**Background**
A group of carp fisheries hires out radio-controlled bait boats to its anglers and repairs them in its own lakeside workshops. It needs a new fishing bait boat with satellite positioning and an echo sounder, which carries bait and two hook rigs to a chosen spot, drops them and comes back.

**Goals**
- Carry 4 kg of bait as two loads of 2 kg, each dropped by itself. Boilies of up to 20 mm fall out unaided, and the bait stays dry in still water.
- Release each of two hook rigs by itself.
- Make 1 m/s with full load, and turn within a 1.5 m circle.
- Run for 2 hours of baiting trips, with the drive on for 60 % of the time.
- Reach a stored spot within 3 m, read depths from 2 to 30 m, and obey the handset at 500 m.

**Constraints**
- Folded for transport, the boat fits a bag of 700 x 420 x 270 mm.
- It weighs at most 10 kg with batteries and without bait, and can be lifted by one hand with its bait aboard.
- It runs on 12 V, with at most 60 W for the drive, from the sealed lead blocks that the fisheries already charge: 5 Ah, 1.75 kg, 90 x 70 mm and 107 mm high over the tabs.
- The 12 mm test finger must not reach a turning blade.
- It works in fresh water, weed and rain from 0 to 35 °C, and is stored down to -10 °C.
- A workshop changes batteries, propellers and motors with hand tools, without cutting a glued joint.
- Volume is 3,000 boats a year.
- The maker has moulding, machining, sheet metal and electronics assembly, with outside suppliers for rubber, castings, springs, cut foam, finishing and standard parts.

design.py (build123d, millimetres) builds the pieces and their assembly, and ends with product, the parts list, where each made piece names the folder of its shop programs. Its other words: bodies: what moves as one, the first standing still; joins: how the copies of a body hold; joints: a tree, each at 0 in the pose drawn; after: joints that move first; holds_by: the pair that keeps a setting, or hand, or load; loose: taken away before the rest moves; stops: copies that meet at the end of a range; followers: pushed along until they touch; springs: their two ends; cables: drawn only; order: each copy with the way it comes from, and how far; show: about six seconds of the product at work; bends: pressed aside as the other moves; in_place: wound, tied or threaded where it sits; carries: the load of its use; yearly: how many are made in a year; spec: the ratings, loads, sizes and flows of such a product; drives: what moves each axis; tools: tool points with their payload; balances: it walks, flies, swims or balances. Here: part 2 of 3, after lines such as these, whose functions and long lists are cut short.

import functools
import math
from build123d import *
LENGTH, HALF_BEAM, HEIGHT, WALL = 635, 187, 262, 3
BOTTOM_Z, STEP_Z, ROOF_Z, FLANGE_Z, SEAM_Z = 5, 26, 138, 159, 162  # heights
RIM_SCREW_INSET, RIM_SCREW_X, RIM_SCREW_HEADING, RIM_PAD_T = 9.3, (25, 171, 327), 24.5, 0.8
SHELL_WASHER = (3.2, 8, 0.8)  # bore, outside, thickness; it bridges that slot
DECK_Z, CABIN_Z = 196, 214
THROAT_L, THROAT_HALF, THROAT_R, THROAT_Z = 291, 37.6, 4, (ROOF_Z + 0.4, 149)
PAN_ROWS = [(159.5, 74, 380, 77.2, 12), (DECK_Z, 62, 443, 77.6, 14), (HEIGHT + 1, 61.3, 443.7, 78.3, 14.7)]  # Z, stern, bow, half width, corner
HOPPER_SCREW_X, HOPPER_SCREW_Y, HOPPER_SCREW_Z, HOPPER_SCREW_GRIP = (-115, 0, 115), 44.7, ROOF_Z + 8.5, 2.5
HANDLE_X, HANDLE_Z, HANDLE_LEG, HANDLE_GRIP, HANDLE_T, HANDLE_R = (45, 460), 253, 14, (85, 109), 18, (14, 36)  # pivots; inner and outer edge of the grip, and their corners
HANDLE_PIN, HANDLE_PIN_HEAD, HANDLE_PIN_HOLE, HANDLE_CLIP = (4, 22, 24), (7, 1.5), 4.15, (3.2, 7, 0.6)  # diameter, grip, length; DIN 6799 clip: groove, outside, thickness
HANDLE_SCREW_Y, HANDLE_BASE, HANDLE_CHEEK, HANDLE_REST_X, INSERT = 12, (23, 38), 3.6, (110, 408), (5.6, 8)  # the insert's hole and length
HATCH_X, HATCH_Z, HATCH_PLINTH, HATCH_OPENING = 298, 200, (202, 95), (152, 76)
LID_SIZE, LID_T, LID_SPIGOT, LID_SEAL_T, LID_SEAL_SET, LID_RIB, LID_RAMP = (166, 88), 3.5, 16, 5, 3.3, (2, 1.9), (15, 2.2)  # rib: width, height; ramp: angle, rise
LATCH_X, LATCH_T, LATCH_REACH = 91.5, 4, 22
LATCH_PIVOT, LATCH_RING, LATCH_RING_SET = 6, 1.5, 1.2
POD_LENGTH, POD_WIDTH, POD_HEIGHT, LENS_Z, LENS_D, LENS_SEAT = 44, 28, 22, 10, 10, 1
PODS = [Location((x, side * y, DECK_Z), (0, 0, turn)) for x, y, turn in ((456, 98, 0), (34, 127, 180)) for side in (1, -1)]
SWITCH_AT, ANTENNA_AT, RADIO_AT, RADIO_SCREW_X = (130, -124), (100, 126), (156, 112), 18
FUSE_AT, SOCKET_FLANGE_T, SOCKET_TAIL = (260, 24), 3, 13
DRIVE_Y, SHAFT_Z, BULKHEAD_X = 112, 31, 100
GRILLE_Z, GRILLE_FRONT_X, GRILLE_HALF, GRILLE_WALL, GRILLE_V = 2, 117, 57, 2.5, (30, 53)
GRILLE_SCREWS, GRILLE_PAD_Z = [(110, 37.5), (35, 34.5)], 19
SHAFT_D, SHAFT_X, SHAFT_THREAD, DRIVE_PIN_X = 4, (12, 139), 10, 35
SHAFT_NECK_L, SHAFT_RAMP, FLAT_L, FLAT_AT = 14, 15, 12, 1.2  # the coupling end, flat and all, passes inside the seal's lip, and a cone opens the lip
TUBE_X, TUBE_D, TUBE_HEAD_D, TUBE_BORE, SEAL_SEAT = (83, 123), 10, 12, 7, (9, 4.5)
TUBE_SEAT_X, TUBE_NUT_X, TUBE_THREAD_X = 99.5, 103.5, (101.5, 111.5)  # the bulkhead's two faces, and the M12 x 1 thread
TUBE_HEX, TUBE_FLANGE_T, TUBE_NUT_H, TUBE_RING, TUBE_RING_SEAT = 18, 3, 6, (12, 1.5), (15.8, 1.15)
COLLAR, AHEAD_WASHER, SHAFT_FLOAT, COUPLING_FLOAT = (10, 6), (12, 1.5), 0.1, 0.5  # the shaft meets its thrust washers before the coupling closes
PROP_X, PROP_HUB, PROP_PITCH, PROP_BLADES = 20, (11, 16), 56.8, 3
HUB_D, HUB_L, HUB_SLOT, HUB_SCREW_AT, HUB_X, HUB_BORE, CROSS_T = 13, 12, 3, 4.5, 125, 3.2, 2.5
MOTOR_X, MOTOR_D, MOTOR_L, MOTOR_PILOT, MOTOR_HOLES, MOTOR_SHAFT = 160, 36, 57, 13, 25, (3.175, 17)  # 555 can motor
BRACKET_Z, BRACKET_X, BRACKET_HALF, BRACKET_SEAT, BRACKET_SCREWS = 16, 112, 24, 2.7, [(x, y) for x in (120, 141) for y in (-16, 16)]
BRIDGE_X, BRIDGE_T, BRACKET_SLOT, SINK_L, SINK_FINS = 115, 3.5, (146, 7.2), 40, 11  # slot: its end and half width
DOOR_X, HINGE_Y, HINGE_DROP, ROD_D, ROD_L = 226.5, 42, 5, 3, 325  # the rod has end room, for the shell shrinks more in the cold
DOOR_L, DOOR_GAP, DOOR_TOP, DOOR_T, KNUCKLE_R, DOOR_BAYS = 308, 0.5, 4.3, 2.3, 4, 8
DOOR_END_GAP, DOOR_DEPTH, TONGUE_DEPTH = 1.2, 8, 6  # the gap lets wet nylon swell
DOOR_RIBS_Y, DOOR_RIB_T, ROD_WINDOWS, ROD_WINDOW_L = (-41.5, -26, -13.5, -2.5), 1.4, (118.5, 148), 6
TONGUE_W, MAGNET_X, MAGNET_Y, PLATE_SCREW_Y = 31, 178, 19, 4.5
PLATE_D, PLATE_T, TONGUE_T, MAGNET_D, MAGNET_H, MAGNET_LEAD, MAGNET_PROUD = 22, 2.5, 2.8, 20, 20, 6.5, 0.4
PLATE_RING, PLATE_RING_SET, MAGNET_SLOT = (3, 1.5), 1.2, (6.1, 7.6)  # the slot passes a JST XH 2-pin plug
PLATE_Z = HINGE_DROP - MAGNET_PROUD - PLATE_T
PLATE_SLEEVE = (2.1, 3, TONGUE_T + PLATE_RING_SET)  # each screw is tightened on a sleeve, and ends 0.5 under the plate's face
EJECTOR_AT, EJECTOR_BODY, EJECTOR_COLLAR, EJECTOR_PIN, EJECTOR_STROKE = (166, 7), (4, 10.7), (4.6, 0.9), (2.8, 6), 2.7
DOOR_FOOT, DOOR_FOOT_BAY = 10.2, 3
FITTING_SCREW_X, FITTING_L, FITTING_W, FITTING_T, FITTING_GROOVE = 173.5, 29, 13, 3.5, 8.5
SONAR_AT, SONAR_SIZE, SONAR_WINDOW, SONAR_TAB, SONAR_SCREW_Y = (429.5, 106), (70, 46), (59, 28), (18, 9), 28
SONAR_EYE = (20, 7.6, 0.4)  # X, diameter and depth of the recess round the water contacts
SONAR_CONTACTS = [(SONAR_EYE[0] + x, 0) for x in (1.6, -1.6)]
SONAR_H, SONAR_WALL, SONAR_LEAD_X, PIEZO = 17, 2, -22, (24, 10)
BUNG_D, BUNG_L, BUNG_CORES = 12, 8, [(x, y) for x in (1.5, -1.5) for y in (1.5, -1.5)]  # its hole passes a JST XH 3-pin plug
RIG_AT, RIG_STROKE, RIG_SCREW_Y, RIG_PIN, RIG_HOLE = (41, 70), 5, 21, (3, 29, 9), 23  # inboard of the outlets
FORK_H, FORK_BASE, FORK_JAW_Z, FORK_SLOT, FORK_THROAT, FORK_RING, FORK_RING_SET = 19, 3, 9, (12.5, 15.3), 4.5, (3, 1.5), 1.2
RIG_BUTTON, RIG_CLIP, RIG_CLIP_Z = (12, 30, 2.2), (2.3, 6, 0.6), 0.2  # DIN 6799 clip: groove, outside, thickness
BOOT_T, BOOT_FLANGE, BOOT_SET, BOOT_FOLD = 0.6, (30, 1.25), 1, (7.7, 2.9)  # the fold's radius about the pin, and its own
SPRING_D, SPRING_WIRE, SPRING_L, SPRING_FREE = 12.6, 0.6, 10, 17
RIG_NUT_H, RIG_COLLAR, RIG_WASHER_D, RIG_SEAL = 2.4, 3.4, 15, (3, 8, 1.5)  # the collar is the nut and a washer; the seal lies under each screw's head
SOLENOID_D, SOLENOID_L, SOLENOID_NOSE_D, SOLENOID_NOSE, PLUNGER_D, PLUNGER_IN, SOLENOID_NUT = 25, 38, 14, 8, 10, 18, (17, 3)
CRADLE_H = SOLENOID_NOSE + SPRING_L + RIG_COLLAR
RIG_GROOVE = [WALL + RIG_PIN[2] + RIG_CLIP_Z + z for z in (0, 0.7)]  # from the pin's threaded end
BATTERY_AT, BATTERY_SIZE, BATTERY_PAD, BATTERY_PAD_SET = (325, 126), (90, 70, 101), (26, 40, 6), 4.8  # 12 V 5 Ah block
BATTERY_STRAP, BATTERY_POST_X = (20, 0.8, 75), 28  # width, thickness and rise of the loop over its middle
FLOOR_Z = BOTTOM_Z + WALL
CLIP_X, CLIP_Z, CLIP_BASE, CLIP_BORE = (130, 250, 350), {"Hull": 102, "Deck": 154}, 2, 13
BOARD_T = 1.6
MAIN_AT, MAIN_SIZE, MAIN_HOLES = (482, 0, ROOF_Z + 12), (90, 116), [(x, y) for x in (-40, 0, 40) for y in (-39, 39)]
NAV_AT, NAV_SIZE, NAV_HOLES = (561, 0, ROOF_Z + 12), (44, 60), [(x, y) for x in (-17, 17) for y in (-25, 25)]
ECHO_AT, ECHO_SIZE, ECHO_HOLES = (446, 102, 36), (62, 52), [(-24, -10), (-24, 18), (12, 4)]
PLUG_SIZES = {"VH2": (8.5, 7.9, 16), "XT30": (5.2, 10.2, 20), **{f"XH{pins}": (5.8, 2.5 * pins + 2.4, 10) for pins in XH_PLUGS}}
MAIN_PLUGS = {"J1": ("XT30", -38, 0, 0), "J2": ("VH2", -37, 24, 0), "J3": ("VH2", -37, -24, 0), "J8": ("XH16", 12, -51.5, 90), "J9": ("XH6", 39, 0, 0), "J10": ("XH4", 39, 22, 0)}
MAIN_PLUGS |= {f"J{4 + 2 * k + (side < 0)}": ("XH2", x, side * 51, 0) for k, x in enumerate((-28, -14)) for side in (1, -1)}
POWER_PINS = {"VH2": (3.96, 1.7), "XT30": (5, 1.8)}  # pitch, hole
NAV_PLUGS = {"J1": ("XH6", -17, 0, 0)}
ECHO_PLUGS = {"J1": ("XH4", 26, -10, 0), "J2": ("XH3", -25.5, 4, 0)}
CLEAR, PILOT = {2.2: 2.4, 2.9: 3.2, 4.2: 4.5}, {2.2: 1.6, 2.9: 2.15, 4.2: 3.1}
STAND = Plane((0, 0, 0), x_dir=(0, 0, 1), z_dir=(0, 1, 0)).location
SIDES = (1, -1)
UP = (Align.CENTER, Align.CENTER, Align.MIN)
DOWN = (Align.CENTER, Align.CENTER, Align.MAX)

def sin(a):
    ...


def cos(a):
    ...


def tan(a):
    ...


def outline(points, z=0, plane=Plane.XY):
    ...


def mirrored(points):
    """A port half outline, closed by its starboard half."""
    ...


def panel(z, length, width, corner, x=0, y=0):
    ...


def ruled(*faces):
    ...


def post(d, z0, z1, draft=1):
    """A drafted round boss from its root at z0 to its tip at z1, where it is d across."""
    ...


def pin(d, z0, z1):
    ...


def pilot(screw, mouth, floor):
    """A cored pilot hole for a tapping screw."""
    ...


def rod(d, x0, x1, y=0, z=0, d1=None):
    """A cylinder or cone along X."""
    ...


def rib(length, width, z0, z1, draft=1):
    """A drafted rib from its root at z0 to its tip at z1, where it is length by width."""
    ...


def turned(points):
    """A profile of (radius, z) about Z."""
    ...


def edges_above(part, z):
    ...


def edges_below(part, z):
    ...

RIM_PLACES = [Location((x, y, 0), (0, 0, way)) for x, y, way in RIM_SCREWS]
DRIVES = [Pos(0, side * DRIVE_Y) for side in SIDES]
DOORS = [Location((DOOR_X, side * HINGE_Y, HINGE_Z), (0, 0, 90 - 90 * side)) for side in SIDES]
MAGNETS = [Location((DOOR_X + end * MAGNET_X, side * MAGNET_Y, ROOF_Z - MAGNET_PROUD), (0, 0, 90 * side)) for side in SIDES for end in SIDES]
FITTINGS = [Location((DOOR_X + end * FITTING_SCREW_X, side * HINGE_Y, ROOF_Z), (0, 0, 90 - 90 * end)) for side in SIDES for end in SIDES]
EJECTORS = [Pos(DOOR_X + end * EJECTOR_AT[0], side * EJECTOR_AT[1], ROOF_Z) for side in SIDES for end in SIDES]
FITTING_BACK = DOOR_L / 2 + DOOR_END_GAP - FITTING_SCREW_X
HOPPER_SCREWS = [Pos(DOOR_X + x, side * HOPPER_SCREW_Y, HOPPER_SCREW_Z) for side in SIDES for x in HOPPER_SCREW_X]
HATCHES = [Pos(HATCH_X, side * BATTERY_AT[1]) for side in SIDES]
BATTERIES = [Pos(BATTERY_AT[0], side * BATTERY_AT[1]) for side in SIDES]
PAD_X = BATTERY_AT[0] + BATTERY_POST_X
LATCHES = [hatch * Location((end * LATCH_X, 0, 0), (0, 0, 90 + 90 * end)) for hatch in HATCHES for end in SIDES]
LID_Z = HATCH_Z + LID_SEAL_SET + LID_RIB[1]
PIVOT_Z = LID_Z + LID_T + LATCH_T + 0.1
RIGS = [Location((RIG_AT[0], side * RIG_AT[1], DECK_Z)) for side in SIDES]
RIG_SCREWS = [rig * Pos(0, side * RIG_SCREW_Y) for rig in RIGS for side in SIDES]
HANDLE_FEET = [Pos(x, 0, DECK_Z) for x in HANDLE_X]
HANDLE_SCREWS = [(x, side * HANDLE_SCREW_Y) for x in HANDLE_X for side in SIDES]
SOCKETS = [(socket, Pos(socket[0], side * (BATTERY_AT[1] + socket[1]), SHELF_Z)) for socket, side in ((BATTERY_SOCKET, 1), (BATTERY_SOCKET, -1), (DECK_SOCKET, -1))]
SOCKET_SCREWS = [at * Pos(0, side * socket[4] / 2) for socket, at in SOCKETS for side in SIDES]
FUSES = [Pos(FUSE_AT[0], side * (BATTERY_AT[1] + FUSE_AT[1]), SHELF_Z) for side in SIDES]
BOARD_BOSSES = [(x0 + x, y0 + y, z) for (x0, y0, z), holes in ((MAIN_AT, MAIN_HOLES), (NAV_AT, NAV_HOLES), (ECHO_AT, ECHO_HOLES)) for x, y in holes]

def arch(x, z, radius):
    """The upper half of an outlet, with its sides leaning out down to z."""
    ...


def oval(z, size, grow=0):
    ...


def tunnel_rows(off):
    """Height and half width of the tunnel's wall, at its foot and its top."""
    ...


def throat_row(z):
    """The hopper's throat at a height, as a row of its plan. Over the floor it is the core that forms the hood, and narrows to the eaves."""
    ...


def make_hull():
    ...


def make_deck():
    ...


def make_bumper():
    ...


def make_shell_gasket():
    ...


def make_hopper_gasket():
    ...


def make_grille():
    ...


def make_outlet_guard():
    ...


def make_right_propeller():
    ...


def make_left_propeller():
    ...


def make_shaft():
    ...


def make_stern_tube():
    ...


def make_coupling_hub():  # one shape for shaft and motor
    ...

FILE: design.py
def make_coupling_cross():  # Oldham disc
    with BuildPart() as cross:
        Cylinder(HUB_D / 2, CROSS_T, align=UP)
        Box(HUB_SLOT - 0.1, HUB_D - 1.5, HUB_SLOT - 0.3, align=DOWN)
        with Locations((0, 0, CROSS_T)):
            Box(HUB_D - 1.5, HUB_SLOT - 0.1, HUB_SLOT - 0.3, align=UP)
        # It hangs on the shaft's end until the motor comes
        add(pin(HUB_BORE + 0.8, -HUB_SLOT, CROSS_T + HUB_SLOT), mode=Mode.SUBTRACT)
    return cross.part


def bracket_way():
    """The slot by which the bracket comes down over the stern tube and the coupling."""
    tube = Solid.extrude(arch(BRACKET_X - 1, BRACKET_Z - 1, TUBE_D / 2 + 0.05), (BRIDGE_X + BRIDGE_T + 4 - BRACKET_X, 0, 0))
    start, (end, half) = BRIDGE_X + BRIDGE_T + 2, BRACKET_SLOT
    return tube + Solid.extrude(panel(BRACKET_Z - 1, end - start, 2 * half, 1, (start + end) / 2), (0, 0, WALL + 2))


def make_motor_bracket():
    top, face_x = BRACKET_Z + WALL, MOTOR_X - WALL

    def upright(x0, x1, half, rise, z, lean):
        with BuildPart() as wall:
            loft([Pos((x0 + x1) / 2, 0, height) * Face.make_rect(x1 - x0 + 2 * grow, 2 * (half + grow * 4)) for height, grow in ((z, lean), (SHAFT_Z + rise, -lean))], ruled=True)
            chamfer(wall.edges().filter_by(Axis.X).group_by(Axis.Z)[-1], 4)
        return wall.part

    with BuildPart() as bracket:
        extrude(panel(BRACKET_Z, MOTOR_X - BRACKET_X, 2 * BRACKET_HALF, 1, (MOTOR_X + BRACKET_X) / 2), amount=WALL)
        add(upright(face_x, MOTOR_X + 1, 19, 12, top - 1, 0.2))
        add(upright(BRIDGE_X, BRIDGE_X + BRIDGE_T, 8.4, 9, top - 1, 0.2))
        # Gussets
        for side in SIDES:
            loft([Pos(x, side * (BRACKET_HALF - 6), z) * Face.make_rect(length, t) for x, z, length, t in ((face_x - 4.5, top - 1, 11, 2), (face_x, SHAFT_Z + 6, 2, 1.5))], ruled=True)
        split(bisect_by=Plane.YZ.offset(MOTOR_X), keep=Keep.BOTTOM)
        add(bracket_way(), mode=Mode.SUBTRACT)
        add(rod(MOTOR_PILOT + 0.15, face_x - 1, MOTOR_X + 1, z=SHAFT_Z), mode=Mode.SUBTRACT)
        for side in SIDES:
            add(rod(6.2, face_x - 1, MOTOR_X - BRACKET_SEAT, side * MOTOR_HOLES / 2, SHAFT_Z), mode=Mode.SUBTRACT)
            add(rod(3.3, face_x - 1, MOTOR_X + 1, side * MOTOR_HOLES / 2, SHAFT_Z), mode=Mode.SUBTRACT)
        with Locations(*BRACKET_SCREWS):
            add(pin(CLEAR[2.9], BRACKET_Z - 1, top + 0.1), mode=Mode.SUBTRACT)
    return bracket.part


def rod_channel(length, way):
    """A U that holds the hinge rod and opens up (1) or down (-1)."""
    r = ROD_D / 2 + 0.15
    with BuildPart() as channel:
        with BuildSketch(Plane.YZ):
            with BuildLine():
                ThreePointArc((-r, 0), (0, -way * r), (r, 0))
                Polyline((r, 0), (r + 0.2, way * 6), (-r - 0.2, way * 6), (-r, 0))
            make_face()
        extrude(amount=length / 2, both=True)
    return channel.part


def tongue_plan(z, end, grow):
    y, r, root = MAGNET_Y - HINGE_Y, TONGUE_W / 2 + grow, DOOR_L / 2 - 1 - grow
    with BuildLine() as plan:
        ThreePointArc((end * MAGNET_X, y - r, z), (end * (MAGNET_X + r), y, z), (end * MAGNET_X, y + r, z))
        Polyline((end * MAGNET_X, y + r, z), (end * root, y + r, z), (end * root, y - r, z), (end * MAGNET_X, y - r, z))
    return Face(Wire(plan.edges()))


def tongue_recess(end):
    """The plate's room in the back of a tongue; a pad stands in it for the ejector."""
    pad = Pos(end * EJECTOR_AT[0], EJECTOR_AT[1] - HINGE_Y) * post(5, PLATE_Z - PLATE_RING_SET - 1, DOOR_TOP)
    return ruled(tongue_plan(PLATE_Z - PLATE_RING_SET, end, -1.75), tongue_plan(DOOR_TOP + 1, end, -1.65)) - pad


def rod_ways():
    """The trough under the hinge rod, and the windows where a strap passes over it instead."""
    places = [Pos(end * x, 0) for x in ROD_WINDOWS for end in SIDES]
    strap = Solid.make_box(ROD_WINDOW_L, 10, 20, Plane((-ROD_WINDOW_L / 2, -5, -10)))
    return rod_channel(DOOR_L + 2, 1) - [at * strap for at in places], [at * rod_channel(ROD_WINDOW_L, -1) for at in places]


def make_door():
    """Drawn about its hinge rod, with the leaf toward -Y. Its ends are alike, so it serves both sides."""
    inner, under, pitch = DOOR_GAP - HINGE_Y, DOOR_TOP - DOOR_T, (DOOR_L - DOOR_RIB_T - 0.4) / DOOR_BAYS
    tongue_y, web = MAGNET_Y - HINGE_Y, PLATE_Z - PLATE_RING_SET - TONGUE_T
    lanes = [(a + DOOR_RIB_T * (1.2 if k == 0 else 0.5), b - DOOR_RIB_T / 2) for k, (a, b) in enumerate(zip(DOOR_RIBS_Y, DOOR_RIBS_Y[1:]))]
    bays = [(k + 0.5 - DOOR_BAYS / 2) * pitch for k in range(DOOR_BAYS)]
    with BuildPart() as door:
        loft([Pos(0, (inner + grow) / 2, z) * Face.make_rect(DOOR_L - 2 * grow, -inner - grow) for z, grow in ((-DOOR_DEPTH, 0.2), (DOOR_TOP, 0))], ruled=True)
        # The outer rib is thin below the knuckle
        with Locations((0, 1)):
            add(rib(DOOR_L + 2, 5.8, -DOOR_DEPTH - 1, 0.8 - KNUCKLE_R, 1), mode=Mode.SUBTRACT)
        add(rod(2 * KNUCKLE_R, 0.3 - DOOR_L / 2, DOOR_L / 2 - 0.3))
        # Tongues with a rim; the plates rock in their backs, and lie flat on the magnets when the door sags
        for end in SIDES:
            loft([tongue_plan(-TONGUE_DEPTH, end, -0.2), tongue_plan(DOOR_TOP, end, 0)], ruled=True)
            loft([tongue_plan(web, end, -1.75), tongue_plan(-TONGUE_DEPTH - 1, end, -1.65)], ruled=True, mode=Mode.SUBTRACT)
            add(tongue_recess(end), mode=Mode.SUBTRACT)
        # Pockets leave a grid of ribs; low braces cross the first and last lanes
        for lane, (y0, y1) in enumerate(lanes):
            with Locations(*[(x, (y0 + y1) / 2) for x in bays]):
                add(rib(pitch - DOOR_RIB_T - 0.3, y1 - y0 - 0.3, -DOOR_DEPTH - 0.5, under, 0.9), mode=Mode.SUBTRACT)
            if lane != 1:
                with Locations(*[Location((x, (y0 + y1) / 2, under), (0, 0, (-1) ** k * (lane - 1) * math.degrees(math.atan((y1 - y0 - 3) / pitch)))) for k, x in enumerate(bays)]):
                    Box(pitch - 0.2, 1.2, 2.5, align=DOWN)
        with Locations(*[(end * MAGNET_X, tongue_y) for end in SIDES]):
            add([Pos(0, side * PLATE_SCREW_Y) * pin(PLATE_SLEEVE[1] + 0.2, web - 0.5, DOOR_TOP) for side in SIDES], mode=Mode.SUBTRACT)
        # Two rib crossings stand taller, as feet that meet the tunnel wall when the door hangs open
        with Locations(*[(end * DOOR_FOOT_BAY * pitch, inner + DOOR_RIB_T) for end in SIDES]):
            add([rib(10, DOOR_RIB_T - 0.2, under, -DOOR_FOOT, 0.6), Pos(0, 3.5) * rib(DOOR_RIB_T + 0.2, 7, under, -DOOR_FOOT, 0.6)])
        for way in rod_ways():
            add(way, mode=Mode.SUBTRACT)
    return door.part


def make_door_plate():
    with BuildPart() as plate:
        with BuildSketch():
            Circle(PLATE_D / 2)
            with Locations(*[(0, side * PLATE_SCREW_Y) for side in SIDES]):
                Circle(1, mode=Mode.SUBTRACT)
        extrude(amount=PLATE_T)
    return plate.part


def make_hinge_rod():
    with BuildPart() as hinge_rod:
        Cylinder(ROD_D / 2, ROD_L)
    return hinge_rod.part


def make_hinge_fitting():
    """Drawn about its screw, hanging from the tunnel roof at z = 0."""
    tip, shoulder, half, end = FITTING_BACK + FITTING_L, 2.5, FITTING_W / 2, FITTING_BACK + FITTING_GROOVE
    plan = lambda z, grow: outline(mirrored([(tip - grow, 1 - grow), (shoulder, half - grow), (FITTING_BACK + grow, half - grow)]), z)
    saddle = lambda z, grow: Pos((FITTING_BACK + end + 2.4) / 2, 0, z) * Face.make_rect(FITTING_GROOVE + 2 - 2 * grow, 2 * (KNUCKLE_R - grow))
    with BuildPart() as fitting:
        loft([plan(0, 0), plan(-FITTING_T, 0.1)], ruled=True)
        loft([saddle(-1, 0), saddle(-HINGE_DROP - 3.7, 0.2)], ruled=True)
        fillet([edge for edge in edges_below(fitting, -HINGE_DROP - 3.7) if edge.bounding_box().size.X > 1], 3.2)
        with Locations((end - FITTING_GROOVE, 0, -HINGE_DROP)):
            add(rod_channel(2 * FITTING_GROOVE, 1), mode=Mode.SUBTRACT)
        add(pin(CLEAR[4.2], -FITTING_T - 1, 1), mode=Mode.SUBTRACT)
    return fitting.part


def sonar_window(z, grow=0):
    length, half = SONAR_WINDOW[0] / 2 + 1, SONAR_WINDOW[1] / 2 + grow
    face = Face(Wire([Edge.make_three_point_arc((side * (length + grow), 0, z), (0, side * half, z), (-side * (length + grow), 0, z)) for side in SIDES]))
    return face.fillet_2d(2.5, face.vertices())


def make_transducer_housing():
    with BuildPart() as housing:
        loft([oval(0, SONAR_SIZE), oval(SONAR_H, SONAR_SIZE, 0.18)], ruled=True)
        fillet(edges_below(housing, 0), 1.5)
        loft([oval(SONAR_WALL, SONAR_SIZE, -SONAR_WALL), oval(SONAR_H + 1, SONAR_SIZE, 0.3 - SONAR_WALL)], ruled=True, mode=Mode.SUBTRACT)
        extrude(sonar_window(-1), amount=SONAR_WALL + 1.5, dir=(0, 0, 1), mode=Mode.SUBTRACT)
        # Lugs that rest on the tabs
        with Locations(*[(0, side * (SONAR_SIZE[1] / 2 + 0.5), BOTTOM_Z) for side in SIDES]):
            Box(10, 3.6, 1.5, align=DOWN)
    return housing.part


def make_transducer_face():
    with BuildPart() as face:
        extrude(sonar_window(0, -0.1), amount=SONAR_WALL, dir=(0, 0, 1))
        extrude(oval(SONAR_WALL, SONAR_SIZE, -SONAR_WALL - 0.3), amount=1.5)
        with Locations((SONAR_EYE[0], 0)):
            add(pin(SONAR_EYE[1], -1, SONAR_EYE[2]), mode=Mode.SUBTRACT)
        with Locations(*SONAR_CONTACTS):
            add(pin(2, -1, 5), mode=Mode.SUBTRACT)
    return face.part


def make_transducer_tab():
    """Drawn about its screw, hanging from the hull's bottom at z = 0, with the transducer toward -Y."""
    near = SONAR_SIZE[1] / 2 + 0.3 - SONAR_SCREW_Y
    with BuildPart() as tab:
        extrude(panel(0, *SONAR_TAB, 2, 0, near + SONAR_TAB[1] / 2), amount=-3)
        with Locations(*[(end * 5.5, near + SONAR_TAB[1] / 2, -3) for end in SIDES]):
            Box(1.5, SONAR_TAB[1] - 1, 1.2, align=DOWN)
        with Locations((0, near)):
            Box(10.4, 4.4, 1.5, align=DOWN, mode=Mode.SUBTRACT)
        add(pin(CLEAR[2.2], -4, 1), mode=Mode.SUBTRACT)
    return tab.part


def handle_form(off):
    """The handle's outside, or what lies off inside it, drawn about its hinge and lying toward +Y."""
    span, half, (near, far) = HANDLE_X[1] - HANDLE_X[0], HANDLE_T / 2, HANDLE_GRIP
    rows = [(-half - off, -off), (half - off, -off - 0.3)]
    with BuildPart() as form:
        loft([panel(z, span + HANDLE_LEG + 2 * grow, 2 * (far + grow), HANDLE_R[1] + grow) for z, grow in rows], ruled=True)
        loft([panel(z, span - HANDLE_LEG - 2 * grow, 2 * (near - grow), HANDLE_R[0] - grow) for z, grow in rows], ruled=True, mode=Mode.SUBTRACT)
        fillet(edges_above(form, half - off), 4 - off)
        split(bisect_by=Plane((0, off - half, 0), z_dir=(0, 1, -tan(1))))
    return form.part


def make_handle():
    span = HANDLE_X[1] - HANDLE_X[0]
    with BuildPart() as room:
        add(handle_form(WALL))
        with Locations((0, sum(HANDLE_GRIP) / 2)):
            with GridLocations(40, 1, 10, 1):
                add(rib(1.3, 40, HANDLE_T, 2 - HANDLE_T / 2, 0.6), mode=Mode.SUBTRACT)
    with BuildPart() as handle:
        add(handle_form(0))
        add(room.part, mode=Mode.SUBTRACT)
        add(rod(HANDLE_PIN[0] + 0.3, -span, span), mode=Mode.SUBTRACT)
    return handle.part


def make_handle_bracket():
    pivot, gap, half = HANDLE_Z - DECK_Z, HANDLE_LEG / 2 + 0.3, HANDLE_BASE[1] / 2 - 1
    with BuildPart() as bracket:
        # Two cheeks, cut from one tapering block
        with BuildSketch(Plane.YZ):
            Polygon((-half, 1), (half, 1), (6, pivot + 7), (-6, pivot + 7), align=None)
            fillet(vertices().group_by(Axis.Y)[-1], 5)
        extrude(amount=HANDLE_BASE[0], both=True)
        add(rib(2 * (gap + HANDLE_CHEEK) - 0.5, 2 * half + 2, 0, pivot + 8, 0.55), mode=Mode.INTERSECT)
        add(rib(2 * gap - 0.3, 2 * half + 2, pivot + 8, 0, 0.55), mode=Mode.SUBTRACT)
        extrude(panel(0, *HANDLE_BASE, 1), amount=WALL)
        add(rib(2 * gap + 2, 2, 1, pivot - HANDLE_T + 3))
        with GridLocations(1, 2 * HANDLE_SCREW_Y, 1, 2):
            add(post(2 * INSERT[0], 1, INSERT[1] + 4.5))
            add(post(INSERT[0] - 0.1, -1, INSERT[1] + 2, 0.55), mode=Mode.SUBTRACT)
        add(rod(HANDLE_PIN_HOLE, -HANDLE_BASE[0], HANDLE_BASE[0], z=pivot), mode=Mode.SUBTRACT)
    return bracket.part


def make_battery_lid():
    reach, (angle, rise) = FLOOR_Z + BATTERY_SIZE[2] + BATTERY_PAD_SET - LID_Z, LID_RAMP
    ring = lambda size, z, grow, corner: panel(z, size[0] + 2 * grow, size[1] + 2 * grow, corner + grow)
    with BuildPart() as lid:
        extrude(panel(0, *LID_SIZE, 13), amount=LID_T)
        chamfer(edges_above(lid, LID_T), 1)
        # Ramps at both ends, up which the latches ride
        for end in SIDES:
            split(bisect_by=Plane((end * LID_SIZE[0] / 2, 0, LID_T - rise), z_dir=(-end * sin(angle), 0, -cos(angle))))
        # Finger grip and ribs
        add(rib(50, 2, LID_T - 1, LID_T + 9, 2))
        with Locations(*[(0, side * y, LID_T) for side in SIDES for y in (18, 26, 34)]):
            Box(110, 2, 1, align=UP)
        # A narrow rib presses the seal
        add(Solid.extrude(ring(HATCH_OPENING, 0, 2.2 + LID_RIB[0], 7) - ring(HATCH_OPENING, 0, 2.2, 7), (0, 0, -LID_RIB[1])))
        # A deep spigot that keeps the lid flat on its seal, and the post that holds the battery down
        for x, size, grow, corner, depth in ((0, HATCH_OPENING, -0.4, 7, -LID_SPIGOT), (PAD_X - HATCH_X, BATTERY_PAD, -2, 8, reach)):
            lean = -depth * tan(0.6)
            with Locations((x, 0)):
                add(ruled(ring(size, 1, grow, corner), ring(size, depth, grow - lean, corner)) - ruled(ring(size, 1, grow - 1.3 - 2 * lean, corner), ring(size, depth, grow - 1.3 - lean, corner)))
    return lid.part


def make_lid_seal():
    with BuildPart() as seal:
        with BuildSketch():
            RectangleRounded(LID_SIZE[0] - 2, LID_SIZE[1] - 1, 12)
            RectangleRounded(HATCH_OPENING[0] + 0.5, HATCH_OPENING[1] + 0.5, 7, mode=Mode.SUBTRACT)
        extrude(amount=LID_SEAL_T)
    return seal.part


def make_battery_pad():
    with BuildPart() as pad:
        with BuildSketch():
            RectangleRounded(*BATTERY_PAD[:2], 8)
        extrude(amount=BATTERY_PAD[2])
    return pad.part


def make_lid_latch():
    with BuildPart() as latch:
        with BuildSketch():
            SlotOverall(2 * LATCH_REACH, 14)
        extrude(amount=LATCH_T, taper=2)
        # Lead-in that rides up onto the lid
        chamfer(edges_below(latch, 0), 1)
        # Two wings, for thumb and finger
        with GridLocations(2 * LATCH_REACH - 16, 1, 2, 1):
            add(rib(13, 2, LATCH_T - 1, LATCH_T + 7, 2))
        # Bore, and the groove of the O-ring that brakes it
        add([post(LATCH_PIVOT + 0.2, LATCH_T + 0.1, -1, 0.6), pin(LATCH_PIVOT + 2.4 * LATCH_RING, LATCH_T + 0.1 - LATCH_RING_SET, LATCH_T + 0.1)], mode=Mode.SUBTRACT)
    return latch.part


def make_lamp_lens():
    with BuildPart() as lens:
        with BuildSketch(Plane.XZ):
            with BuildLine():
                Polyline((0, 2), (2.5, 2), (2.6, -5.8), (LENS_D / 2 - 0.15, -5.8), (LENS_D / 2 - 0.04, 0), (6.5, 0), (6.5, 1.2))
                RadiusArc((6.5, 1.2), (1, 4.4), -8)
                Polyline((1, 4.4), (0, 4.4), (0, 2))
            make_face()
        revolve(axis=Axis.Z)
    return lens.part


def fork_mouth(reach):
    return Plane.YZ * Pos(0, sum(FORK_SLOT) / 2) * rib(14, FORK_SLOT[1] - FORK_SLOT[0], -reach, FORK_THROAT, 0.6)

def fork_window():
    """The room in which the button travels, under the jaws."""
    return Pos(FORK_THROAT - 12, 0) * rib(24, RIG_BUTTON[1] + 1, -1, FORK_JAW_Z)


def make_rig_fork():
    with BuildPart() as fork:
        extrude(panel(0, 19, 2 * RIG_SCREW_Y + 10, 4, 4), amount=FORK_BASE)
        loft([panel(z, 13 + 2 * grow, 8 + 2 * grow, 3 + grow, 1.8) for z, grow in ((1, 0.4), (FORK_H, 0))], ruled=True)
        # A rib, flush with the button's room, keeps the button from turning over its whole stroke
        with Locations((FORK_THROAT + 0.8, 0)):
            add(rib(2, RIG_BUTTON[1], 1, FORK_JAW_Z - 1))
        with GridLocations(1, 2 * RIG_SCREW_Y, 1, 2):
            add([pin(CLEAR[2.9], -1, FORK_BASE + 1), pin(FORK_RING[0] + 2.4 * FORK_RING[1], -1, FORK_RING_SET)], mode=Mode.SUBTRACT)
        # Room for the button, guide of the pin, and the mouth for the loop of line
        add([fork_window(), pin(RIG_PIN[0] + 0.3, FORK_JAW_Z - 1, FORK_H + 1), fork_mouth(7)], mode=Mode.SUBTRACT)
    return fork.part


def make_rig_button():  # pressed down by hand to load the loop
    length, width, t = RIG_BUTTON
    with BuildPart() as button:
        extrude(panel(FORK_JAW_Z - t, length, width, 4, FORK_THROAT - 0.5 - length / 2), amount=t)
        add(post(6.2, FORK_JAW_Z - 1, RIG_CLIP_Z + RIG_CLIP[2], 2))
        add(pin(RIG_PIN[0] - 0.08, 0, FORK_H), mode=Mode.SUBTRACT)
    return button.part


def make_rig_boot():
    """A diaphragm whose fold rolls: its rim is clamped under the deck, and its cuff goes with the pin, between nut and clip."""
    (rim_d, rim_t), (fold, radius), cuff = BOOT_FLANGE, BOOT_FOLD, RIG_PIN[0] / 2 - 0.15
    inner = radius - BOOT_T
    with BuildPart() as boot:
        with BuildSketch(Plane.XZ):
            with BuildLine():
                Polyline((fold + inner, 0), (fold + inner, -rim_t), (rim_d / 2, -rim_t), (rim_d / 2, 0), (fold + radius, 0))
                ThreePointArc((fold + radius, 0), (fold + 0.1, radius), (fold - radius + 0.05, BOOT_T))
                Polyline((fold - radius + 0.05, BOOT_T), (cuff + 1.3, BOOT_T), (cuff + 1.2, WALL + RIG_CLIP_Z), (cuff, WALL + RIG_CLIP_Z), (cuff, 0), (fold - inner, 0))
                ThreePointArc((fold - inner, 0), (fold, inner), (fold + inner, 0))
            make_face()
        revolve(axis=Axis.Z)
    return boot.part


def make_rig_pin():
    with BuildPart() as rig_pin:
        Cylinder(RIG_PIN[0] / 2, RIG_PIN[1], align=UP)
        chamfer(edges_below(rig_pin, 0), 0.3)
        chamfer(edges_above(rig_pin, RIG_PIN[1]), 0.6)
        add(pin(RIG_PIN[0] + 1, *RIG_GROOVE) - pin(RIG_CLIP[0], *RIG_GROOVE), mode=Mode.SUBTRACT)
    return rig_pin.part


def make_rig_spring():
    with BuildPart() as spring:
        Cylinder(SPRING_D / 2, SPRING_L, align=UP)
        Cylinder(SPRING_D / 2 - SPRING_WIRE, SPRING_L, align=UP, mode=Mode.SUBTRACT)
    return spring.part


def make_solenoid_cradle():  # its rim clamps the boot
    with BuildPart() as cradle:
        with BuildSketch(Plane.XY.offset(-BOOT_SET)):
            SlotOverall(2 * RIG_SCREW_Y + 9, 12, rotation=90)
        extrude(amount=-2.5)
        add(post(30, -BOOT_SET, -CRADLE_H, 1.5))
        add([post(25.4, 1, WALL - CRADLE_H, 1.5), pin(SOLENOID_NOSE_D + 0.2, -CRADLE_H - 1, 0)], mode=Mode.SUBTRACT)
        with GridLocations(1, 2 * RIG_SCREW_Y, 1, 2):
            add([pin(7.5, -BOOT_SET - 1, 0), post(6.5, -BOOT_SET - 1, -12)])
            add(pilot(2.9, 1, -10), mode=Mode.SUBTRACT)
    return cradle.part


def circuit_board(size, holes, plugs):
    with BuildPart() as board:
        with BuildSketch():
            RectangleRounded(*size, 3)
            with Locations(*holes):
                Circle(CLEAR[2.9] / 2, mode=Mode.SUBTRACT)
            for kind, x, y, _ in plugs.values():
                if kind in POWER_PINS:
                    pitch, hole = POWER_PINS[kind]
                    with Locations(*[(x, y + side * pitch / 2) for side in SIDES]):
                        Circle(hole / 2, mode=Mode.SUBTRACT)
        extrude(amount=BOARD_T)
    return board.part


def make_main_board():
    return circuit_board(MAIN_SIZE, MAIN_HOLES, MAIN_PLUGS)


def make_navigation_board():
    return circuit_board(NAV_SIZE, NAV_HOLES, NAV_PLUGS)


def make_sonar_board():
    return circuit_board(ECHO_SIZE, ECHO_HOLES, ECHO_PLUGS)


def make_screw(d, length, head, height, tip):
    """A pan head screw with a cross recess; tip is the length of its point."""
    end = d / 10 if tip > d / 2 else d / 2 - tip
    with BuildPart() as screw:
        with BuildSketch(Plane.XZ):
            with BuildLine():
                Polyline((0.3 * head, height), (0, height), (0, -length), (end, -length), (d / 2, tip - length), (d / 2, 0), (head / 2, 0), (head / 2, 0.5 * height))
                RadiusArc((head / 2, 0.5 * height), (0.3 * head, height), -0.4 * head)
            make_face()
        revolve(axis=Axis.Z)
        with BuildSketch(Plane.XY.offset(height)):
            Rectangle(0.5 * head, 0.12 * head)
            Rectangle(0.12 * head, 0.5 * head)
        extrude(amount=-0.55 * height, mode=Mode.SUBTRACT)
    return screw.part


def make_tapping_screw(d, length):
    return make_screw(d, length, round(1.9 * d, 1), 0.83 * d, 0.8 * d)


def make_set_screw(length):
    with BuildPart() as screw:
        add(turned([(0, 0), (0, -length), (1.15, -length), (1.5, 0.36 - length), (1.5, 0)]))
        with BuildSketch():
            RegularPolygon(0.75, 6, major_radius=False)
        extrude(amount=-0.4 * length, mode=Mode.SUBTRACT)
    return screw.part


def make_nut(d, flats, height, collar=0):
    with BuildPart() as nut:
        with BuildSketch():
            RegularPolygon(flats / 2, 6, major_radius=False)
        extrude(amount=height)
        if collar:
            add(Solid.make_cone(flats / 2 - 0.2, flats / 2 - 0.7, collar, Plane.XY.offset(height)))
        add(pin(d, -1, height + collar + 1), mode=Mode.SUBTRACT)
    return nut.part


def make_ring(bore, outside, z0, z1):
    with BuildPart() as ring:
        add(pin(outside, z0, z1))
        add(pin(bore, z0, z1), mode=Mode.SUBTRACT)
    return ring.part


def make_o_ring(bore, cord):
    with BuildPart() as ring:
        Torus((bore + cord) / 2, cord / 2)
    return ring.part


def make_dowel(d, length):
    with BuildPart() as dowel:
        Cylinder(d / 2, length, align=UP)
        chamfer(dowel.edges().filter_by(GeomType.CIRCLE), d / 10)
    return dowel.part


def make_insert():
    with BuildPart() as insert:
        add(post(INSERT[0], 0, INSERT[1], 0.55))
        add(pin(4, 0, INSERT[1]), mode=Mode.SUBTRACT)
    return insert.part


def make_handle_pin():
    (d, grip, length), groove = HANDLE_PIN, HANDLE_CLIP[2] + 0.04
    with BuildPart() as handle_pin:
        add([pin(HANDLE_PIN_HEAD[0], -HANDLE_PIN_HEAD[1], 0), pin(d, 0, length)])
        chamfer(edges_below(handle_pin, -HANDLE_PIN_HEAD[1]) + edges_above(handle_pin, length), 0.4)
        add(pin(d + 1, grip, grip + groove) - pin(HANDLE_CLIP[0], grip, grip + groove), mode=Mode.SUBTRACT)
    return handle_pin.part


def make_ejector():
    (d, length), (collar_d, collar_t) = EJECTOR_BODY, EJECTOR_COLLAR
    with BuildPart() as ejector:
        add([pin(collar_d, 0, collar_t), pin(d, 0, length)])
        chamfer(edges_above(ejector, length), 0.4)
        add(pin(EJECTOR_PIN[0] + 0.1, 0, EJECTOR_PIN[1]), mode=Mode.SUBTRACT)
    return ejector.part


def make_ejector_pin():
    with BuildPart() as ejector_pin:
        Cylinder(EJECTOR_PIN[0] / 2, EJECTOR_PIN[1], align=UP)
        fillet(edges_below(ejector_pin, 0), 1)
    return ejector_pin.part


def make_e_clip(groove, outside, thickness):
    with BuildPart() as clip:
        with BuildSketch():
            Circle(outside / 2)
            Circle(groove / 2, mode=Mode.SUBTRACT)
            Rectangle(outside, 0.84 * groove, align=(Align.MIN, Align.CENTER), mode=Mode.SUBTRACT)
        extrude(amount=thickness)
    return clip.part


def make_thrust_collar():
    with BuildPart() as collar:
        Cylinder(COLLAR[0] / 2, COLLAR[1], align=UP)
        chamfer(collar.edges().filter_by(GeomType.CIRCLE), 0.3)
        add([pin(SHAFT_D + 0.03, -1, COLLAR[1] + 1), rod(3, 0, COLLAR[0], z=COLLAR[1] / 2)], mode=Mode.SUBTRACT)
    return collar.part


def make_bung():
    with BuildPart() as bung:
        add(turned([(0, -1.5), (7.5, -1.5), (7.5, 0), (BUNG_D / 2 + 0.5, 0), (BUNG_D / 2 + 0.5, BUNG_L - 1), (BUNG_D / 2 - 0.5, BUNG_L), (0, BUNG_L)]))
        with Locations(*BUNG_CORES):
            add(pin(1, -2, BUNG_L + 1), mode=Mode.SUBTRACT)
    return bung.part


def make_heat_sink():
    radius = MOTOR_D / 2
    with BuildPart() as sink:
        with BuildSketch():
            Circle(radius + 1.5)
            with PolarLocations(radius + 6, SINK_FINS, -90, 180, endpoint=True):
                Rectangle(10, 1.2)
            Circle(radius - 0.04, mode=Mode.SUBTRACT)
        extrude(amount=SINK_L)
        split(bisect_by=Plane.YZ.offset(-radius / 2))
    return sink.part


def make_bush():
    with BuildPart() as bush:
        add(turned([(2.02, 0), (4.4, 0), (4.4, 1), (3.52, 1), (3.52, 7.7), (3.3, 8), (2.02, 8)]))
    return bush.part


def make_lip_seal():
    with BuildPart() as seal:
        add(turned([(4.6, 0), (4.6, 2.7), (4.4, 3), (2.6, 3), (1.8, 1.2), (1.8, 0.7), (2.3, 0.2), (2.9, 0.2), (3.1, 2.1), (3.7, 2.1), (3.7, 0)]))
    return seal.part


def make_motor():
    with BuildPart() as can:
        Cylinder(MOTOR_D / 2, MOTOR_L, align=DOWN)
        chamfer(can.edges().filter_by(GeomType.CIRCLE), 1)
        add(pin(MOTOR_PILOT, -MOTOR_L - 4, 4))
        with Locations(*[(11, side * 7, -MOTOR_L) for side in SIDES]):
            Box(0.6, 4.8, 6, align=DOWN)
        add([pin(24, -MOTOR_L + 5, -7), pin(MOTOR_SHAFT[0] + 0.05, -MOTOR_L - 3, 5)], mode=Mode.SUBTRACT)
        with Locations(*[(0, side * MOTOR_HOLES / 2) for side in SIDES]):
            add(pin(3, -6, 1), mode=Mode.SUBTRACT)
    return can.part


def make_motor_rotor():
    with BuildPart() as rotor:
        add(pin(MOTOR_SHAFT[0], -MOTOR_L - 2, MOTOR_SHAFT[1]))
        add(pin(23, -MOTOR_L + 16, -10))
        add(pin(9, -MOTOR_L + 5.1, -7.1))
        with Locations((FLAT_AT, 0, MOTOR_SHAFT[1] - FLAT_L)):
            Box(2, 4, MOTOR_SHAFT[1], align=(Align.MIN, Align.CENTER, Align.MIN), mode=Mode.SUBTRACT)
    return rotor.part


def make_door_magnet():
    with BuildPart() as magnet:
        Cylinder(MAGNET_D / 2, MAGNET_H, align=UP)
        chamfer(edges_above(magnet, MAGNET_H), 0.5)
        add(pin(3, MAGNET_H - 6.5, MAGNET_H), mode=Mode.SUBTRACT)
        add(pin(15, 0, 0.3) - pin(9, 0, 0.3), mode=Mode.SUBTRACT)
    return magnet.part


def plunger_form(play, z):
    """The plunger, whose 60 degree cone begins at z."""
    radius, tip = PLUNGER_D / 2 + play, 1.5 + play
    return turned([(0, z - (radius - tip) / tan(30)), (tip, z - (radius - tip) / tan(30)), (radius, z), (radius, CRADLE_H - RIG_COLLAR), (0, CRADLE_H - RIG_COLLAR)])


def make_solenoid():
    with BuildPart() as solenoid:
        add([pin(SOLENOID_D, -SOLENOID_L, 0), pin(SOLENOID_NOSE_D, 0, SOLENOID_NOSE)])
        add(plunger_form(0.05, -PLUNGER_IN - RIG_STROKE), mode=Mode.SUBTRACT)
    return solenoid.part


def make_plunger():
    with BuildPart() as plunger:
        add(plunger_form(0, -PLUNGER_IN))
        add(pin(RIG_PIN[0], CRADLE_H - RIG_PIN[2] - 1, CRADLE_H), mode=Mode.SUBTRACT)
    return plunger.part


def make_battery():
    (width, t, rise), half, top = BATTERY_STRAP, BATTERY_SIZE[1] / 2, BATTERY_SIZE[2]
    with BuildPart() as battery:
        Box(*BATTERY_SIZE, align=UP)
        fillet(battery.edges().filter_by(Axis.Z), 2)
        with Locations(*[(-36, side * 22, BATTERY_SIZE[2]) for side in SIDES]):
            Box(0.8, 4.8, 6, align=UP)
        # Lifting loop over its middle
        with BuildSketch(Plane.YZ):
            for grow, mode in ((t, Mode.ADD), (0, Mode.SUBTRACT)):
                side = [(half + grow, top - 60), (half + grow, top + 3), (14 + grow, top + rise + grow)]
                Polygon(*side, *[(-y, z) for y, z in reversed(side)], align=None, mode=mode)
        extrude(amount=width / 2, both=True)
    return battery.part


def make_plug(size):
    with BuildPart() as plug:
        Box(size[0], size[1], 0.7 * size[2], align=UP)
        Box(size[0] - 1.4, size[1] - 1.4, size[2], align=UP)
        with Locations((size[0] / 2 - 0.9, 0, 0)):
            Box(1, 2, 0.85 * size[2], align=UP)
    return plug.part


def make_panel_socket(socket):
    """A flanged socket with its tails below and its plug above."""
    _, _, body, flange, pitch, plug = socket
    with BuildPart() as part:
        extrude(panel(0, *flange, 3), amount=SOCKET_FLANGE_T)
        Box(*body, plug, align=UP)
        Box(*body, SOCKET_TAIL - 5, align=DOWN)
        Box(body[0] - 3, body[1] - 3, SOCKET_TAIL, align=DOWN)
        with GridLocations(1, pitch, 1, 2):
            add(pin(CLEAR[2.2], -1, SOCKET_FLANGE_T + 1), mode=Mode.SUBTRACT)
    return part.part


def make_piezo():
    with BuildPart() as piezo:
        Cylinder(PIEZO[0] / 2, PIEZO[1], align=UP)
    return piezo.part


def make_potting():
    with BuildPart() as potting:
        extrude(oval(SONAR_WALL + 1.5, SONAR_SIZE, -SONAR_WALL), amount=PIEZO[1] + 1.5)
        add([pin(PIEZO[0], 0, SONAR_WALL + 1.5 + PIEZO[1]), *[Pos(x, y) * pin(2, 0, 10) for x, y in SONAR_CONTACTS]], mode=Mode.SUBTRACT)
    return potting.part


def make_led():
    with BuildPart() as led:
        Cylinder(2.9, 1, align=UP)
        Cylinder(2.5, 8.6, align=UP)
        fillet(edges_above(led, 8.6), 2.4)
        with Locations(*[(side * 1.25, 0) for side in SIDES]):
            Box(0.5, 0.5, 4, align=DOWN)
    return led.part


def make_main_switch():
    with BuildPart() as switch:
        Box(28, 16, 18, align=DOWN)
        add([pin(12, 0, 10), post(4, 10, 24, 2)])
        with Locations(*[(end * 9, 0, -18) for end in SIDES]):
            Box(0.8, 6.3, 8, align=DOWN)
    return switch.part


def make_fuse_holder():
    with BuildPart() as holder:
        add([pin(15, 0, 3), pin(12, -10, 12), pin(10, -24, 0)])
        with GridLocations(1, 7, 1, 2):
            Box(2.8, 0.5, 30, align=DOWN)
    return holder.part


def make_cable_clip():
    with BuildPart() as clip:
        Box(20, 20, CLIP_BASE, align=UP)
        with BuildSketch(Plane.YZ):
            with Locations((0, CLIP_BASE + CLIP_BORE / 2)):
                RectangleRounded(CLIP_BORE + 2.4, CLIP_BORE + 2.4, 2.2)
                RectangleRounded(CLIP_BORE, CLIP_BORE, 1, mode=Mode.SUBTRACT)
        extrude(amount=4, both=True)
    return clip.part


def make_antenna_socket():
    with BuildPart() as socket:
        with BuildSketch():
            RegularPolygon(4, 6, major_radius=False)
        extrude(amount=-2.5)
        add([pin(6.35, 0, 11), pin(3.2, -9, -2.5)])
    return socket.part


def make_antenna():  # folded at its knuckle
    with BuildPart() as antenna:
        add(turned([(0, 6), (3.175, 6), (3.175, 0), (5, 0), (5, 25), (3.5, 27), (0, 27)]))
        add(rod(8.4, 0, 76, z=21, d1=6))
    return antenna.part


def make_radio_module():
    with BuildPart() as radio:
        Box(2 * RADIO_SCREW_X + 8, 22, BOARD_T, align=DOWN)
        Box(20, 16, 5, align=DOWN)
        with Locations(*[(end * RADIO_SCREW_X, 0) for end in SIDES]):
            add(pin(CLEAR[2.9], -3, 1), mode=Mode.SUBTRACT)
    return radio.part


def ahead(x, y=0, z=SHAFT_Z, way=1, turn=(0, 0, 1)):
    """A place whose z points forward (1) or aft (-1)."""
    return Plane((x, y, z), x_dir=turn, z_dir=(way, 0, 0)).location


def from_below(x=0, y=0, z=0):
    return Location((x, y, z), (180, 0, 0))


def on_wall(rows, x, z, side):
    """A place on a leaning wall through two rows of height and half width; its z points outboard."""
    (z0, y0), (z1, y1) = rows
    slope = (y1 - y0) / (z1 - z0)
    return Plane((x, side * (y0 + slope * (z - z0)), z), x_dir=(1, 0, 0), z_dir=(0, side, -slope)).location


def plug_places(kind):
    boards = ((MAIN_AT, MAIN_PLUGS), (NAV_AT, NAV_PLUGS), (ECHO_AT, ECHO_PLUGS))
    return [Location((x0 + x, y0 + y, z + BOARD_T), (0, 0, turn)) for (x0, y0, z), plugs in boards for sort, x, y, turn in plugs.values() if sort == kind]


MOTOR_HUB_X = HUB_X + 2 * HUB_L + CROSS_T + COUPLING_FLOAT
AHEAD_WASHER_X = TUBE_X[0] - SHAFT_FLOAT - AHEAD_WASHER[1]
MOTOR_HUB = ahead(MOTOR_HUB_X, way=-1, turn=(0, 1, 0))
RADIAL = Location((0, 0, HUB_SCREW_AT), (0, 90, 0))
LENS = ahead(LENS_SEAT, z=LENS_Z, turn=(0, 1, 0))
SONAR = Pos(*SONAR_AT)
TABS = [SONAR * Location((0, side * SONAR_SCREW_Y, BOTTOM_Z), (0, 0, 90 - 90 * side)) for side in SIDES]
PLATES = [door * Pos(end * MAGNET_X, MAGNET_Y - HINGE_Y, PLATE_Z) for door in DOORS for end in SIDES]
SOLENOID = Pos(0, 0, -WALL - CRADLE_H)
BATTERY_TOP = FLOOR_Z + BATTERY_SIZE[2]
HANDLE_PINS = [ahead(x - way * HANDLE_PIN[1] / 2, z=HANDLE_Z, way=way, turn=(0, 0, -1)) for x, way in zip(HANDLE_X, SIDES)]
EJECTOR_OUT = HINGE_DROP - DOOR_TOP  # how far a pin stands out on a shut door
CLIP_WALLS = {"Hull": tunnel_rows(WALL), "Deck": [(z - WALL * 0.75, half + WALL) for z, _, _, half, _ in (throat_row(THROAT_Z[1]), PAN_ROWS[0])]}
CLIPS = {shell: [on_wall(rows, x, CLIP_Z[shell], side) for side in SIDES for x in CLIP_X] for shell, rows in CLIP_WALLS.items()}

if __name__ == "__main__":
    grille, door, lid, latch, lens = make_grille(), make_door(), make_battery_lid(), make_lid_latch(), make_lamp_lens()
    big_screw, long_screw, short_screw = make_tapping_screw(4.2, 16), make_tapping_screw(2.9, 13), make_tapping_screw(2.9, 9.5)
    motor_screw, magnet_screw, plate_screw = make_screw(3, 6, 5.6, 2.4, 0.36), make_screw(3, 8, 5.6, 2.4, 0.36), make_screw(2, 6, 4, 1.6, 0.24)
    small_screw, set_screw, body_washer, bush, led = make_tapping_screw(2.2, 8), make_set_screw(4), make_ring(3.2, 12, 0, 1), make_bush(), make_led()
    shell_washer, hub = make_ring(*SHELL_WASHER[:2], 0, SHELL_WASHER[2]), make_coupling_hub()
    assembly = Compound(children=[
        STAND * make_hull(),  # Hull-1
        STAND * make_deck(),  # Deck-1
        STAND * make_bumper(),  # Bumper-1
        STAND * Pos(0, 0, SEAM_Z) * make_shell_gasket(),  # Shell gasket-1
        STAND * Pos(0, 0, ROOF_Z + WALL) * make_hopper_gasket(),  # Hopper gasket-1
        *[STAND * at * from_below(z=FLANGE_Z - RIM_PAD_T) * shell_washer for at in RIM_PLACES],  # Rim washer
        *[STAND * at * from_below(z=FLANGE_Z - RIM_PAD_T - SHELL_WASHER[2]) * long_screw for at in RIM_PLACES],  # Rim screw
        *[STAND * at * Pos(0, 0, HOPPER_SCREW_GRIP) * shell_washer for at in HOPPER_SCREWS],  # Hopper washer
        *[STAND * at * Pos(0, 0, HOPPER_SCREW_GRIP + SHELL_WASHER[2]) * short_screw for at in HOPPER_SCREWS],  # Hopper screw
        *[STAND * at * grille for at in DRIVES],  # Grille
        *[STAND * at * ahead(0) * make_outlet_guard() for at in DRIVES],  # Outlet guard
        *[STAND * at * from_below(x, side * y, z) * big_screw for at in DRIVES for (x, y), z in zip(GRILLE_SCREWS, (GRILLE_Z, GRILLE_PAD_Z - 0.2)) for side in SIDES],  # Grille screw
        *[STAND * at * ahead(TUBE_X[0]) * make_stern_tube() for at in DRIVES],  # Stern tube
        *[STAND * at * ahead(TUBE_SEAT_X + TUBE_RING_SEAT[1] / 2) * make_o_ring(*TUBE_RING) for at in DRIVES],  # Tube ring
        *[STAND * at * ahead(TUBE_NUT_X) * make_nut(TUBE_HEAD_D, TUBE_HEX, TUBE_NUT_H) for at in DRIVES],  # Tube nut
        *[STAND * at * seat * bush for at in DRIVES for seat in (ahead(TUBE_X[0] + SEAL_SEAT[1] - 1), ahead(TUBE_X[1] + 1, way=-1))],  # Shaft bush
        *[STAND * at * ahead(TUBE_X[0] + 0.5) * make_lip_seal() for at in DRIVES],  # Lip seal
        *[STAND * at * ahead(SHAFT_X[0]) * make_shaft() for at in DRIVES],  # Propeller shaft
        *[STAND * at * ahead(AHEAD_WASHER_X - COLLAR[1]) * make_thrust_collar() for at in DRIVES],  # Thrust collar
        *[STAND * at * Pos(AHEAD_WASHER_X - COLLAR[1] / 2, 0, SHAFT_Z + COLLAR[0] / 2) * make_set_screw(3) for at in DRIVES],  # Collar screw
        *[STAND * at * ahead(AHEAD_WASHER_X) * make_ring(SHAFT_D + 0.1, AHEAD_WASHER[0], 0, AHEAD_WASHER[1]) for at in DRIVES],  # Ahead washer
        *[STAND * at * Pos(DRIVE_PIN_X, 0, SHAFT_Z - 4) * make_dowel(1.5, 8) for at in DRIVES],  # Drive pin
        STAND * DRIVES[0] * ahead(PROP_X) * make_left_propeller(),  # Left propeller-1
        STAND * DRIVES[1] * ahead(PROP_X) * make_right_propeller(),  # Right propeller-1
        *[STAND * at * ahead(PROP_X, way=-1) * make_nut(4, 7, 3.2, 1.8) for at in DRIVES],  # Propeller nut
        *[STAND * at * ahead(HUB_X - 0.9) * make_ring(4.3, 9, 0, 0.8) for at in DRIVES],  # Thrust washer
        *[STAND * at * ahead(HUB_X) * hub for at in DRIVES],  # Shaft hub
        *[STAND * at * ahead(HUB_X + HUB_L + COUPLING_FLOAT / 2) * make_coupling_cross() for at in DRIVES],  # Coupling cross
        *[STAND * at * MOTOR_HUB * hub for at in DRIVES],  # Motor hub
        *[STAND * at * seat * RADIAL * Pos(0, 0, FLAT_AT + 4) * set_screw for at in DRIVES for seat in (ahead(HUB_X), MOTOR_HUB)],  # Set screw
        *[STAND * at * make_motor_bracket() for at in DRIVES],  # Motor bracket
        *[STAND * at * Pos(x, y, BRACKET_Z + WALL) * short_screw for at in DRIVES for x, y in BRACKET_SCREWS],  # Bracket screw
        *[STAND * at * ahead(MOTOR_X, way=-1) * make_motor() for at in DRIVES],  # Motor
        *[STAND * at * ahead(MOTOR_X, way=-1, turn=(0, 1, 0)) * make_motor_rotor() for at in DRIVES],  # Motor rotor
        *[STAND * at * ahead(MOTOR_X - BRACKET_SEAT, side * MOTOR_HOLES / 2, way=-1) * motor_screw for at in DRIVES for side in SIDES],  # Motor screw
        *[STAND * at * ahead(MOTOR_X + MOTOR_L - SINK_L - 5) * make_heat_sink() for at in DRIVES],  # Heat sink
        *[STAND * at * door for at in DOORS],  # Door
        *[STAND * at * make_door_plate() for at in PLATES],  # Door plate
        *[STAND * at * Pos(0, side * PLATE_SCREW_Y, -PLATE_RING_SET / 2) * make_o_ring(*PLATE_RING) for at in PLATES for side in SIDES],  # Plate ring
        *[STAND * at * from_below(0, side * PLATE_SCREW_Y) * make_ring(*PLATE_SLEEVE[:2], 0, PLATE_SLEEVE[2]) for at in PLATES for side in SIDES],  # Plate sleeve
        *[STAND * at * from_below(0, side * PLATE_SCREW_Y, -PLATE_SLEEVE[2]) * plate_screw for at in PLATES for side in SIDES],  # Plate screw
        *[STAND * at * Rot(0, 90, 0) * make_hinge_rod() for at in DOORS],  # Hinge rod
        *[STAND * at * make_hinge_fitting() for at in FITTINGS],  # Hinge fitting
        *[STAND * at * from_below(z=-FITTING_T) * big_screw for at in FITTINGS],  # Fitting screw
        *[STAND * at * make_door_magnet() for at in MAGNETS],  # Door magnet
        *[STAND * at * Pos(0, 0, MAGNET_H + WALL) * magnet_screw for at in MAGNETS],  # Magnet screw
        *[STAND * at * make_ejector() for at in EJECTORS],  # Door ejector
        *[STAND * at * Pos(0, 0, -EJECTOR_OUT) * make_ejector_pin() for at in EJECTORS],  # Ejector pin
        STAND * SONAR * make_transducer_housing(),  # Transducer housing-1
        STAND * SONAR * make_transducer_face(),  # Transducer face-1
        STAND * SONAR * Pos(0, 0, SONAR_WALL + 1.5) * make_piezo(),  # Piezo disc-1
        STAND * SONAR * make_potting(),  # Potting-1
        *[STAND * SONAR * Pos(x, y) * make_dowel(2, 10) for x, y in SONAR_CONTACTS],  # Water contact
        STAND * SONAR * Pos(SONAR_LEAD_X, 0, SONAR_H) * make_bung(),  # Transducer bung-1
        *[STAND * at * make_transducer_tab() for at in TABS],  # Transducer tab
        *[STAND * at * from_below(z=-3) * small_screw for at in TABS],  # Tab screw
        STAND * Pos(MAIN_AT) * make_main_board(),  # Main board-1
        STAND * Pos(NAV_AT) * make_navigation_board(),  # Navigation board-1
        STAND * Pos(ECHO_AT) * make_sonar_board(),  # Sonar board-1
        *[STAND * Pos(x, y, z + BOARD_T) * short_screw for x, y, z in BOARD_BOSSES],  # Board screw
        *[STAND * at * make_plug(PLUG_SIZES["XT30"]) for at in plug_places("XT30")],  # Supply plug
        *[STAND * at * make_plug(PLUG_SIZES["VH2"]) for at in plug_places("VH2")],  # Motor plug
        *[STAND * at * make_plug(PLUG_SIZES["XH2"]) for at in plug_places("XH2")],  # Two-pin plug
        *[STAND * at * make_plug(PLUG_SIZES["XH3"]) for at in plug_places("XH3")],  # Three-pin plug
        *[STAND * at * make_plug(PLUG_SIZES["XH4"]) for at in plug_places("XH4")],  # Four-pin plug
        *[STAND * at * make_plug(PLUG_SIZES["XH6"]) for at in plug_places("XH6")],  # Six-pin plug
        *[STAND * at * make_plug(PLUG_SIZES["XH16"]) for at in plug_places("XH16")],  # Sixteen-pin plug
        *[STAND * at * Pos(0, 0, FLOOR_Z) * make_battery() for at in BATTERIES],  # Battery
        *[STAND * at * make_panel_socket(socket) for socket, at in SOCKETS[:2]],  # Battery plug
        *[STAND * at * make_panel_socket(socket) for socket, at in SOCKETS[2:]],  # Deck plug
        *[STAND * at * Pos(0, 0, SOCKET_FLANGE_T) * small_screw for at in SOCKET_SCREWS],  # Socket screw
        *[STAND * at * make_fuse_holder() for at in FUSES],  # Fuse holder
        *[STAND * at * from_below(z=-WALL) * make_nut(12, 15, 3) for at in FUSES],  # Holder nut
        *[STAND * at * make_cable_clip() for places in CLIPS.values() for at in places],  # Cable clip
        *[STAND * at * Pos(PAD_X - HATCH_X, 0, BATTERY_TOP + BATTERY_PAD_SET - BATTERY_PAD[2]) * make_battery_pad() for at in HATCHES],  # Battery pad
        *[STAND * at * Pos(0, 0, HATCH_Z) * make_lid_seal() for at in HATCHES],  # Lid seal
        *[STAND * at * Pos(0, 0, LID_Z) * lid for at in HATCHES],  # Battery lid
        *[STAND * at * Pos(0, 0, LID_Z + LID_T) * latch for at in LATCHES],  # Lid latch
        *[STAND * at * Pos(0, 0, PIVOT_Z - LATCH_RING_SET / 2) * make_o_ring(LATCH_PIVOT, LATCH_RING) for at in LATCHES],  # Latch ring
        *[STAND * at * Pos(0, 0, PIVOT_Z) * body_washer for at in LATCHES],  # Latch washer
        *[STAND * at * Pos(0, 0, PIVOT_Z + 1) * short_screw for at in LATCHES],  # Latch screw
        STAND * Pos(sum(HANDLE_X) / 2, 0, HANDLE_Z) * make_handle(),  # Handle-1
        *[STAND * at * make_handle_bracket() for at in HANDLE_FEET],  # Handle bracket
        *[STAND * at * make_handle_pin() for at in HANDLE_PINS],  # Handle pin
        *[STAND * at * Pos(0, 0, HANDLE_PIN[1]) * make_e_clip(*HANDLE_CLIP) for at in HANDLE_PINS],  # Handle clip
        *[STAND * Pos(x, y, DECK_Z) * make_insert() for x, y in HANDLE_SCREWS],  # Handle insert
        *[STAND * from_below(x, y, DECK_Z - WALL) * make_ring(4.3, 11, 0, 1.5) for x, y in HANDLE_SCREWS],  # Handle washer

        *[STAND * from_below(x, y, DECK_Z - WALL - 1.5) * make_screw(4, 12, 8, 3.1, 0.48) for x, y in HANDLE_SCREWS],  # Handle screw
        *[STAND * at * LENS * lens for at in PODS[:2]],  # Headlamp lens
        *[STAND * at * LENS * lens for at in PODS[2:]],  # Stern lamp lens
        *[STAND * at * LENS * Pos(0, 0, -6.8) * led for at in PODS[:2]],  # White LED
        *[STAND * at * LENS * Pos(0, 0, -6.8) * led for at in PODS[2:]],  # Red LED
        *[STAND * at * make_rig_fork() for at in RIGS],  # Rig fork
        *[STAND * at * Pos(0, 0, -WALL) * make_rig_boot() for at in RIGS],  # Rig boot
        *[STAND * at * Pos(0, 0, FORK_RING_SET / 2) * make_o_ring(*FORK_RING) for at in RIG_SCREWS],  # Fork ring
        *[STAND * at * Pos(0, 0, -WALL - RIG_PIN[2]) * make_rig_pin() for at in RIGS],  # Rig pin
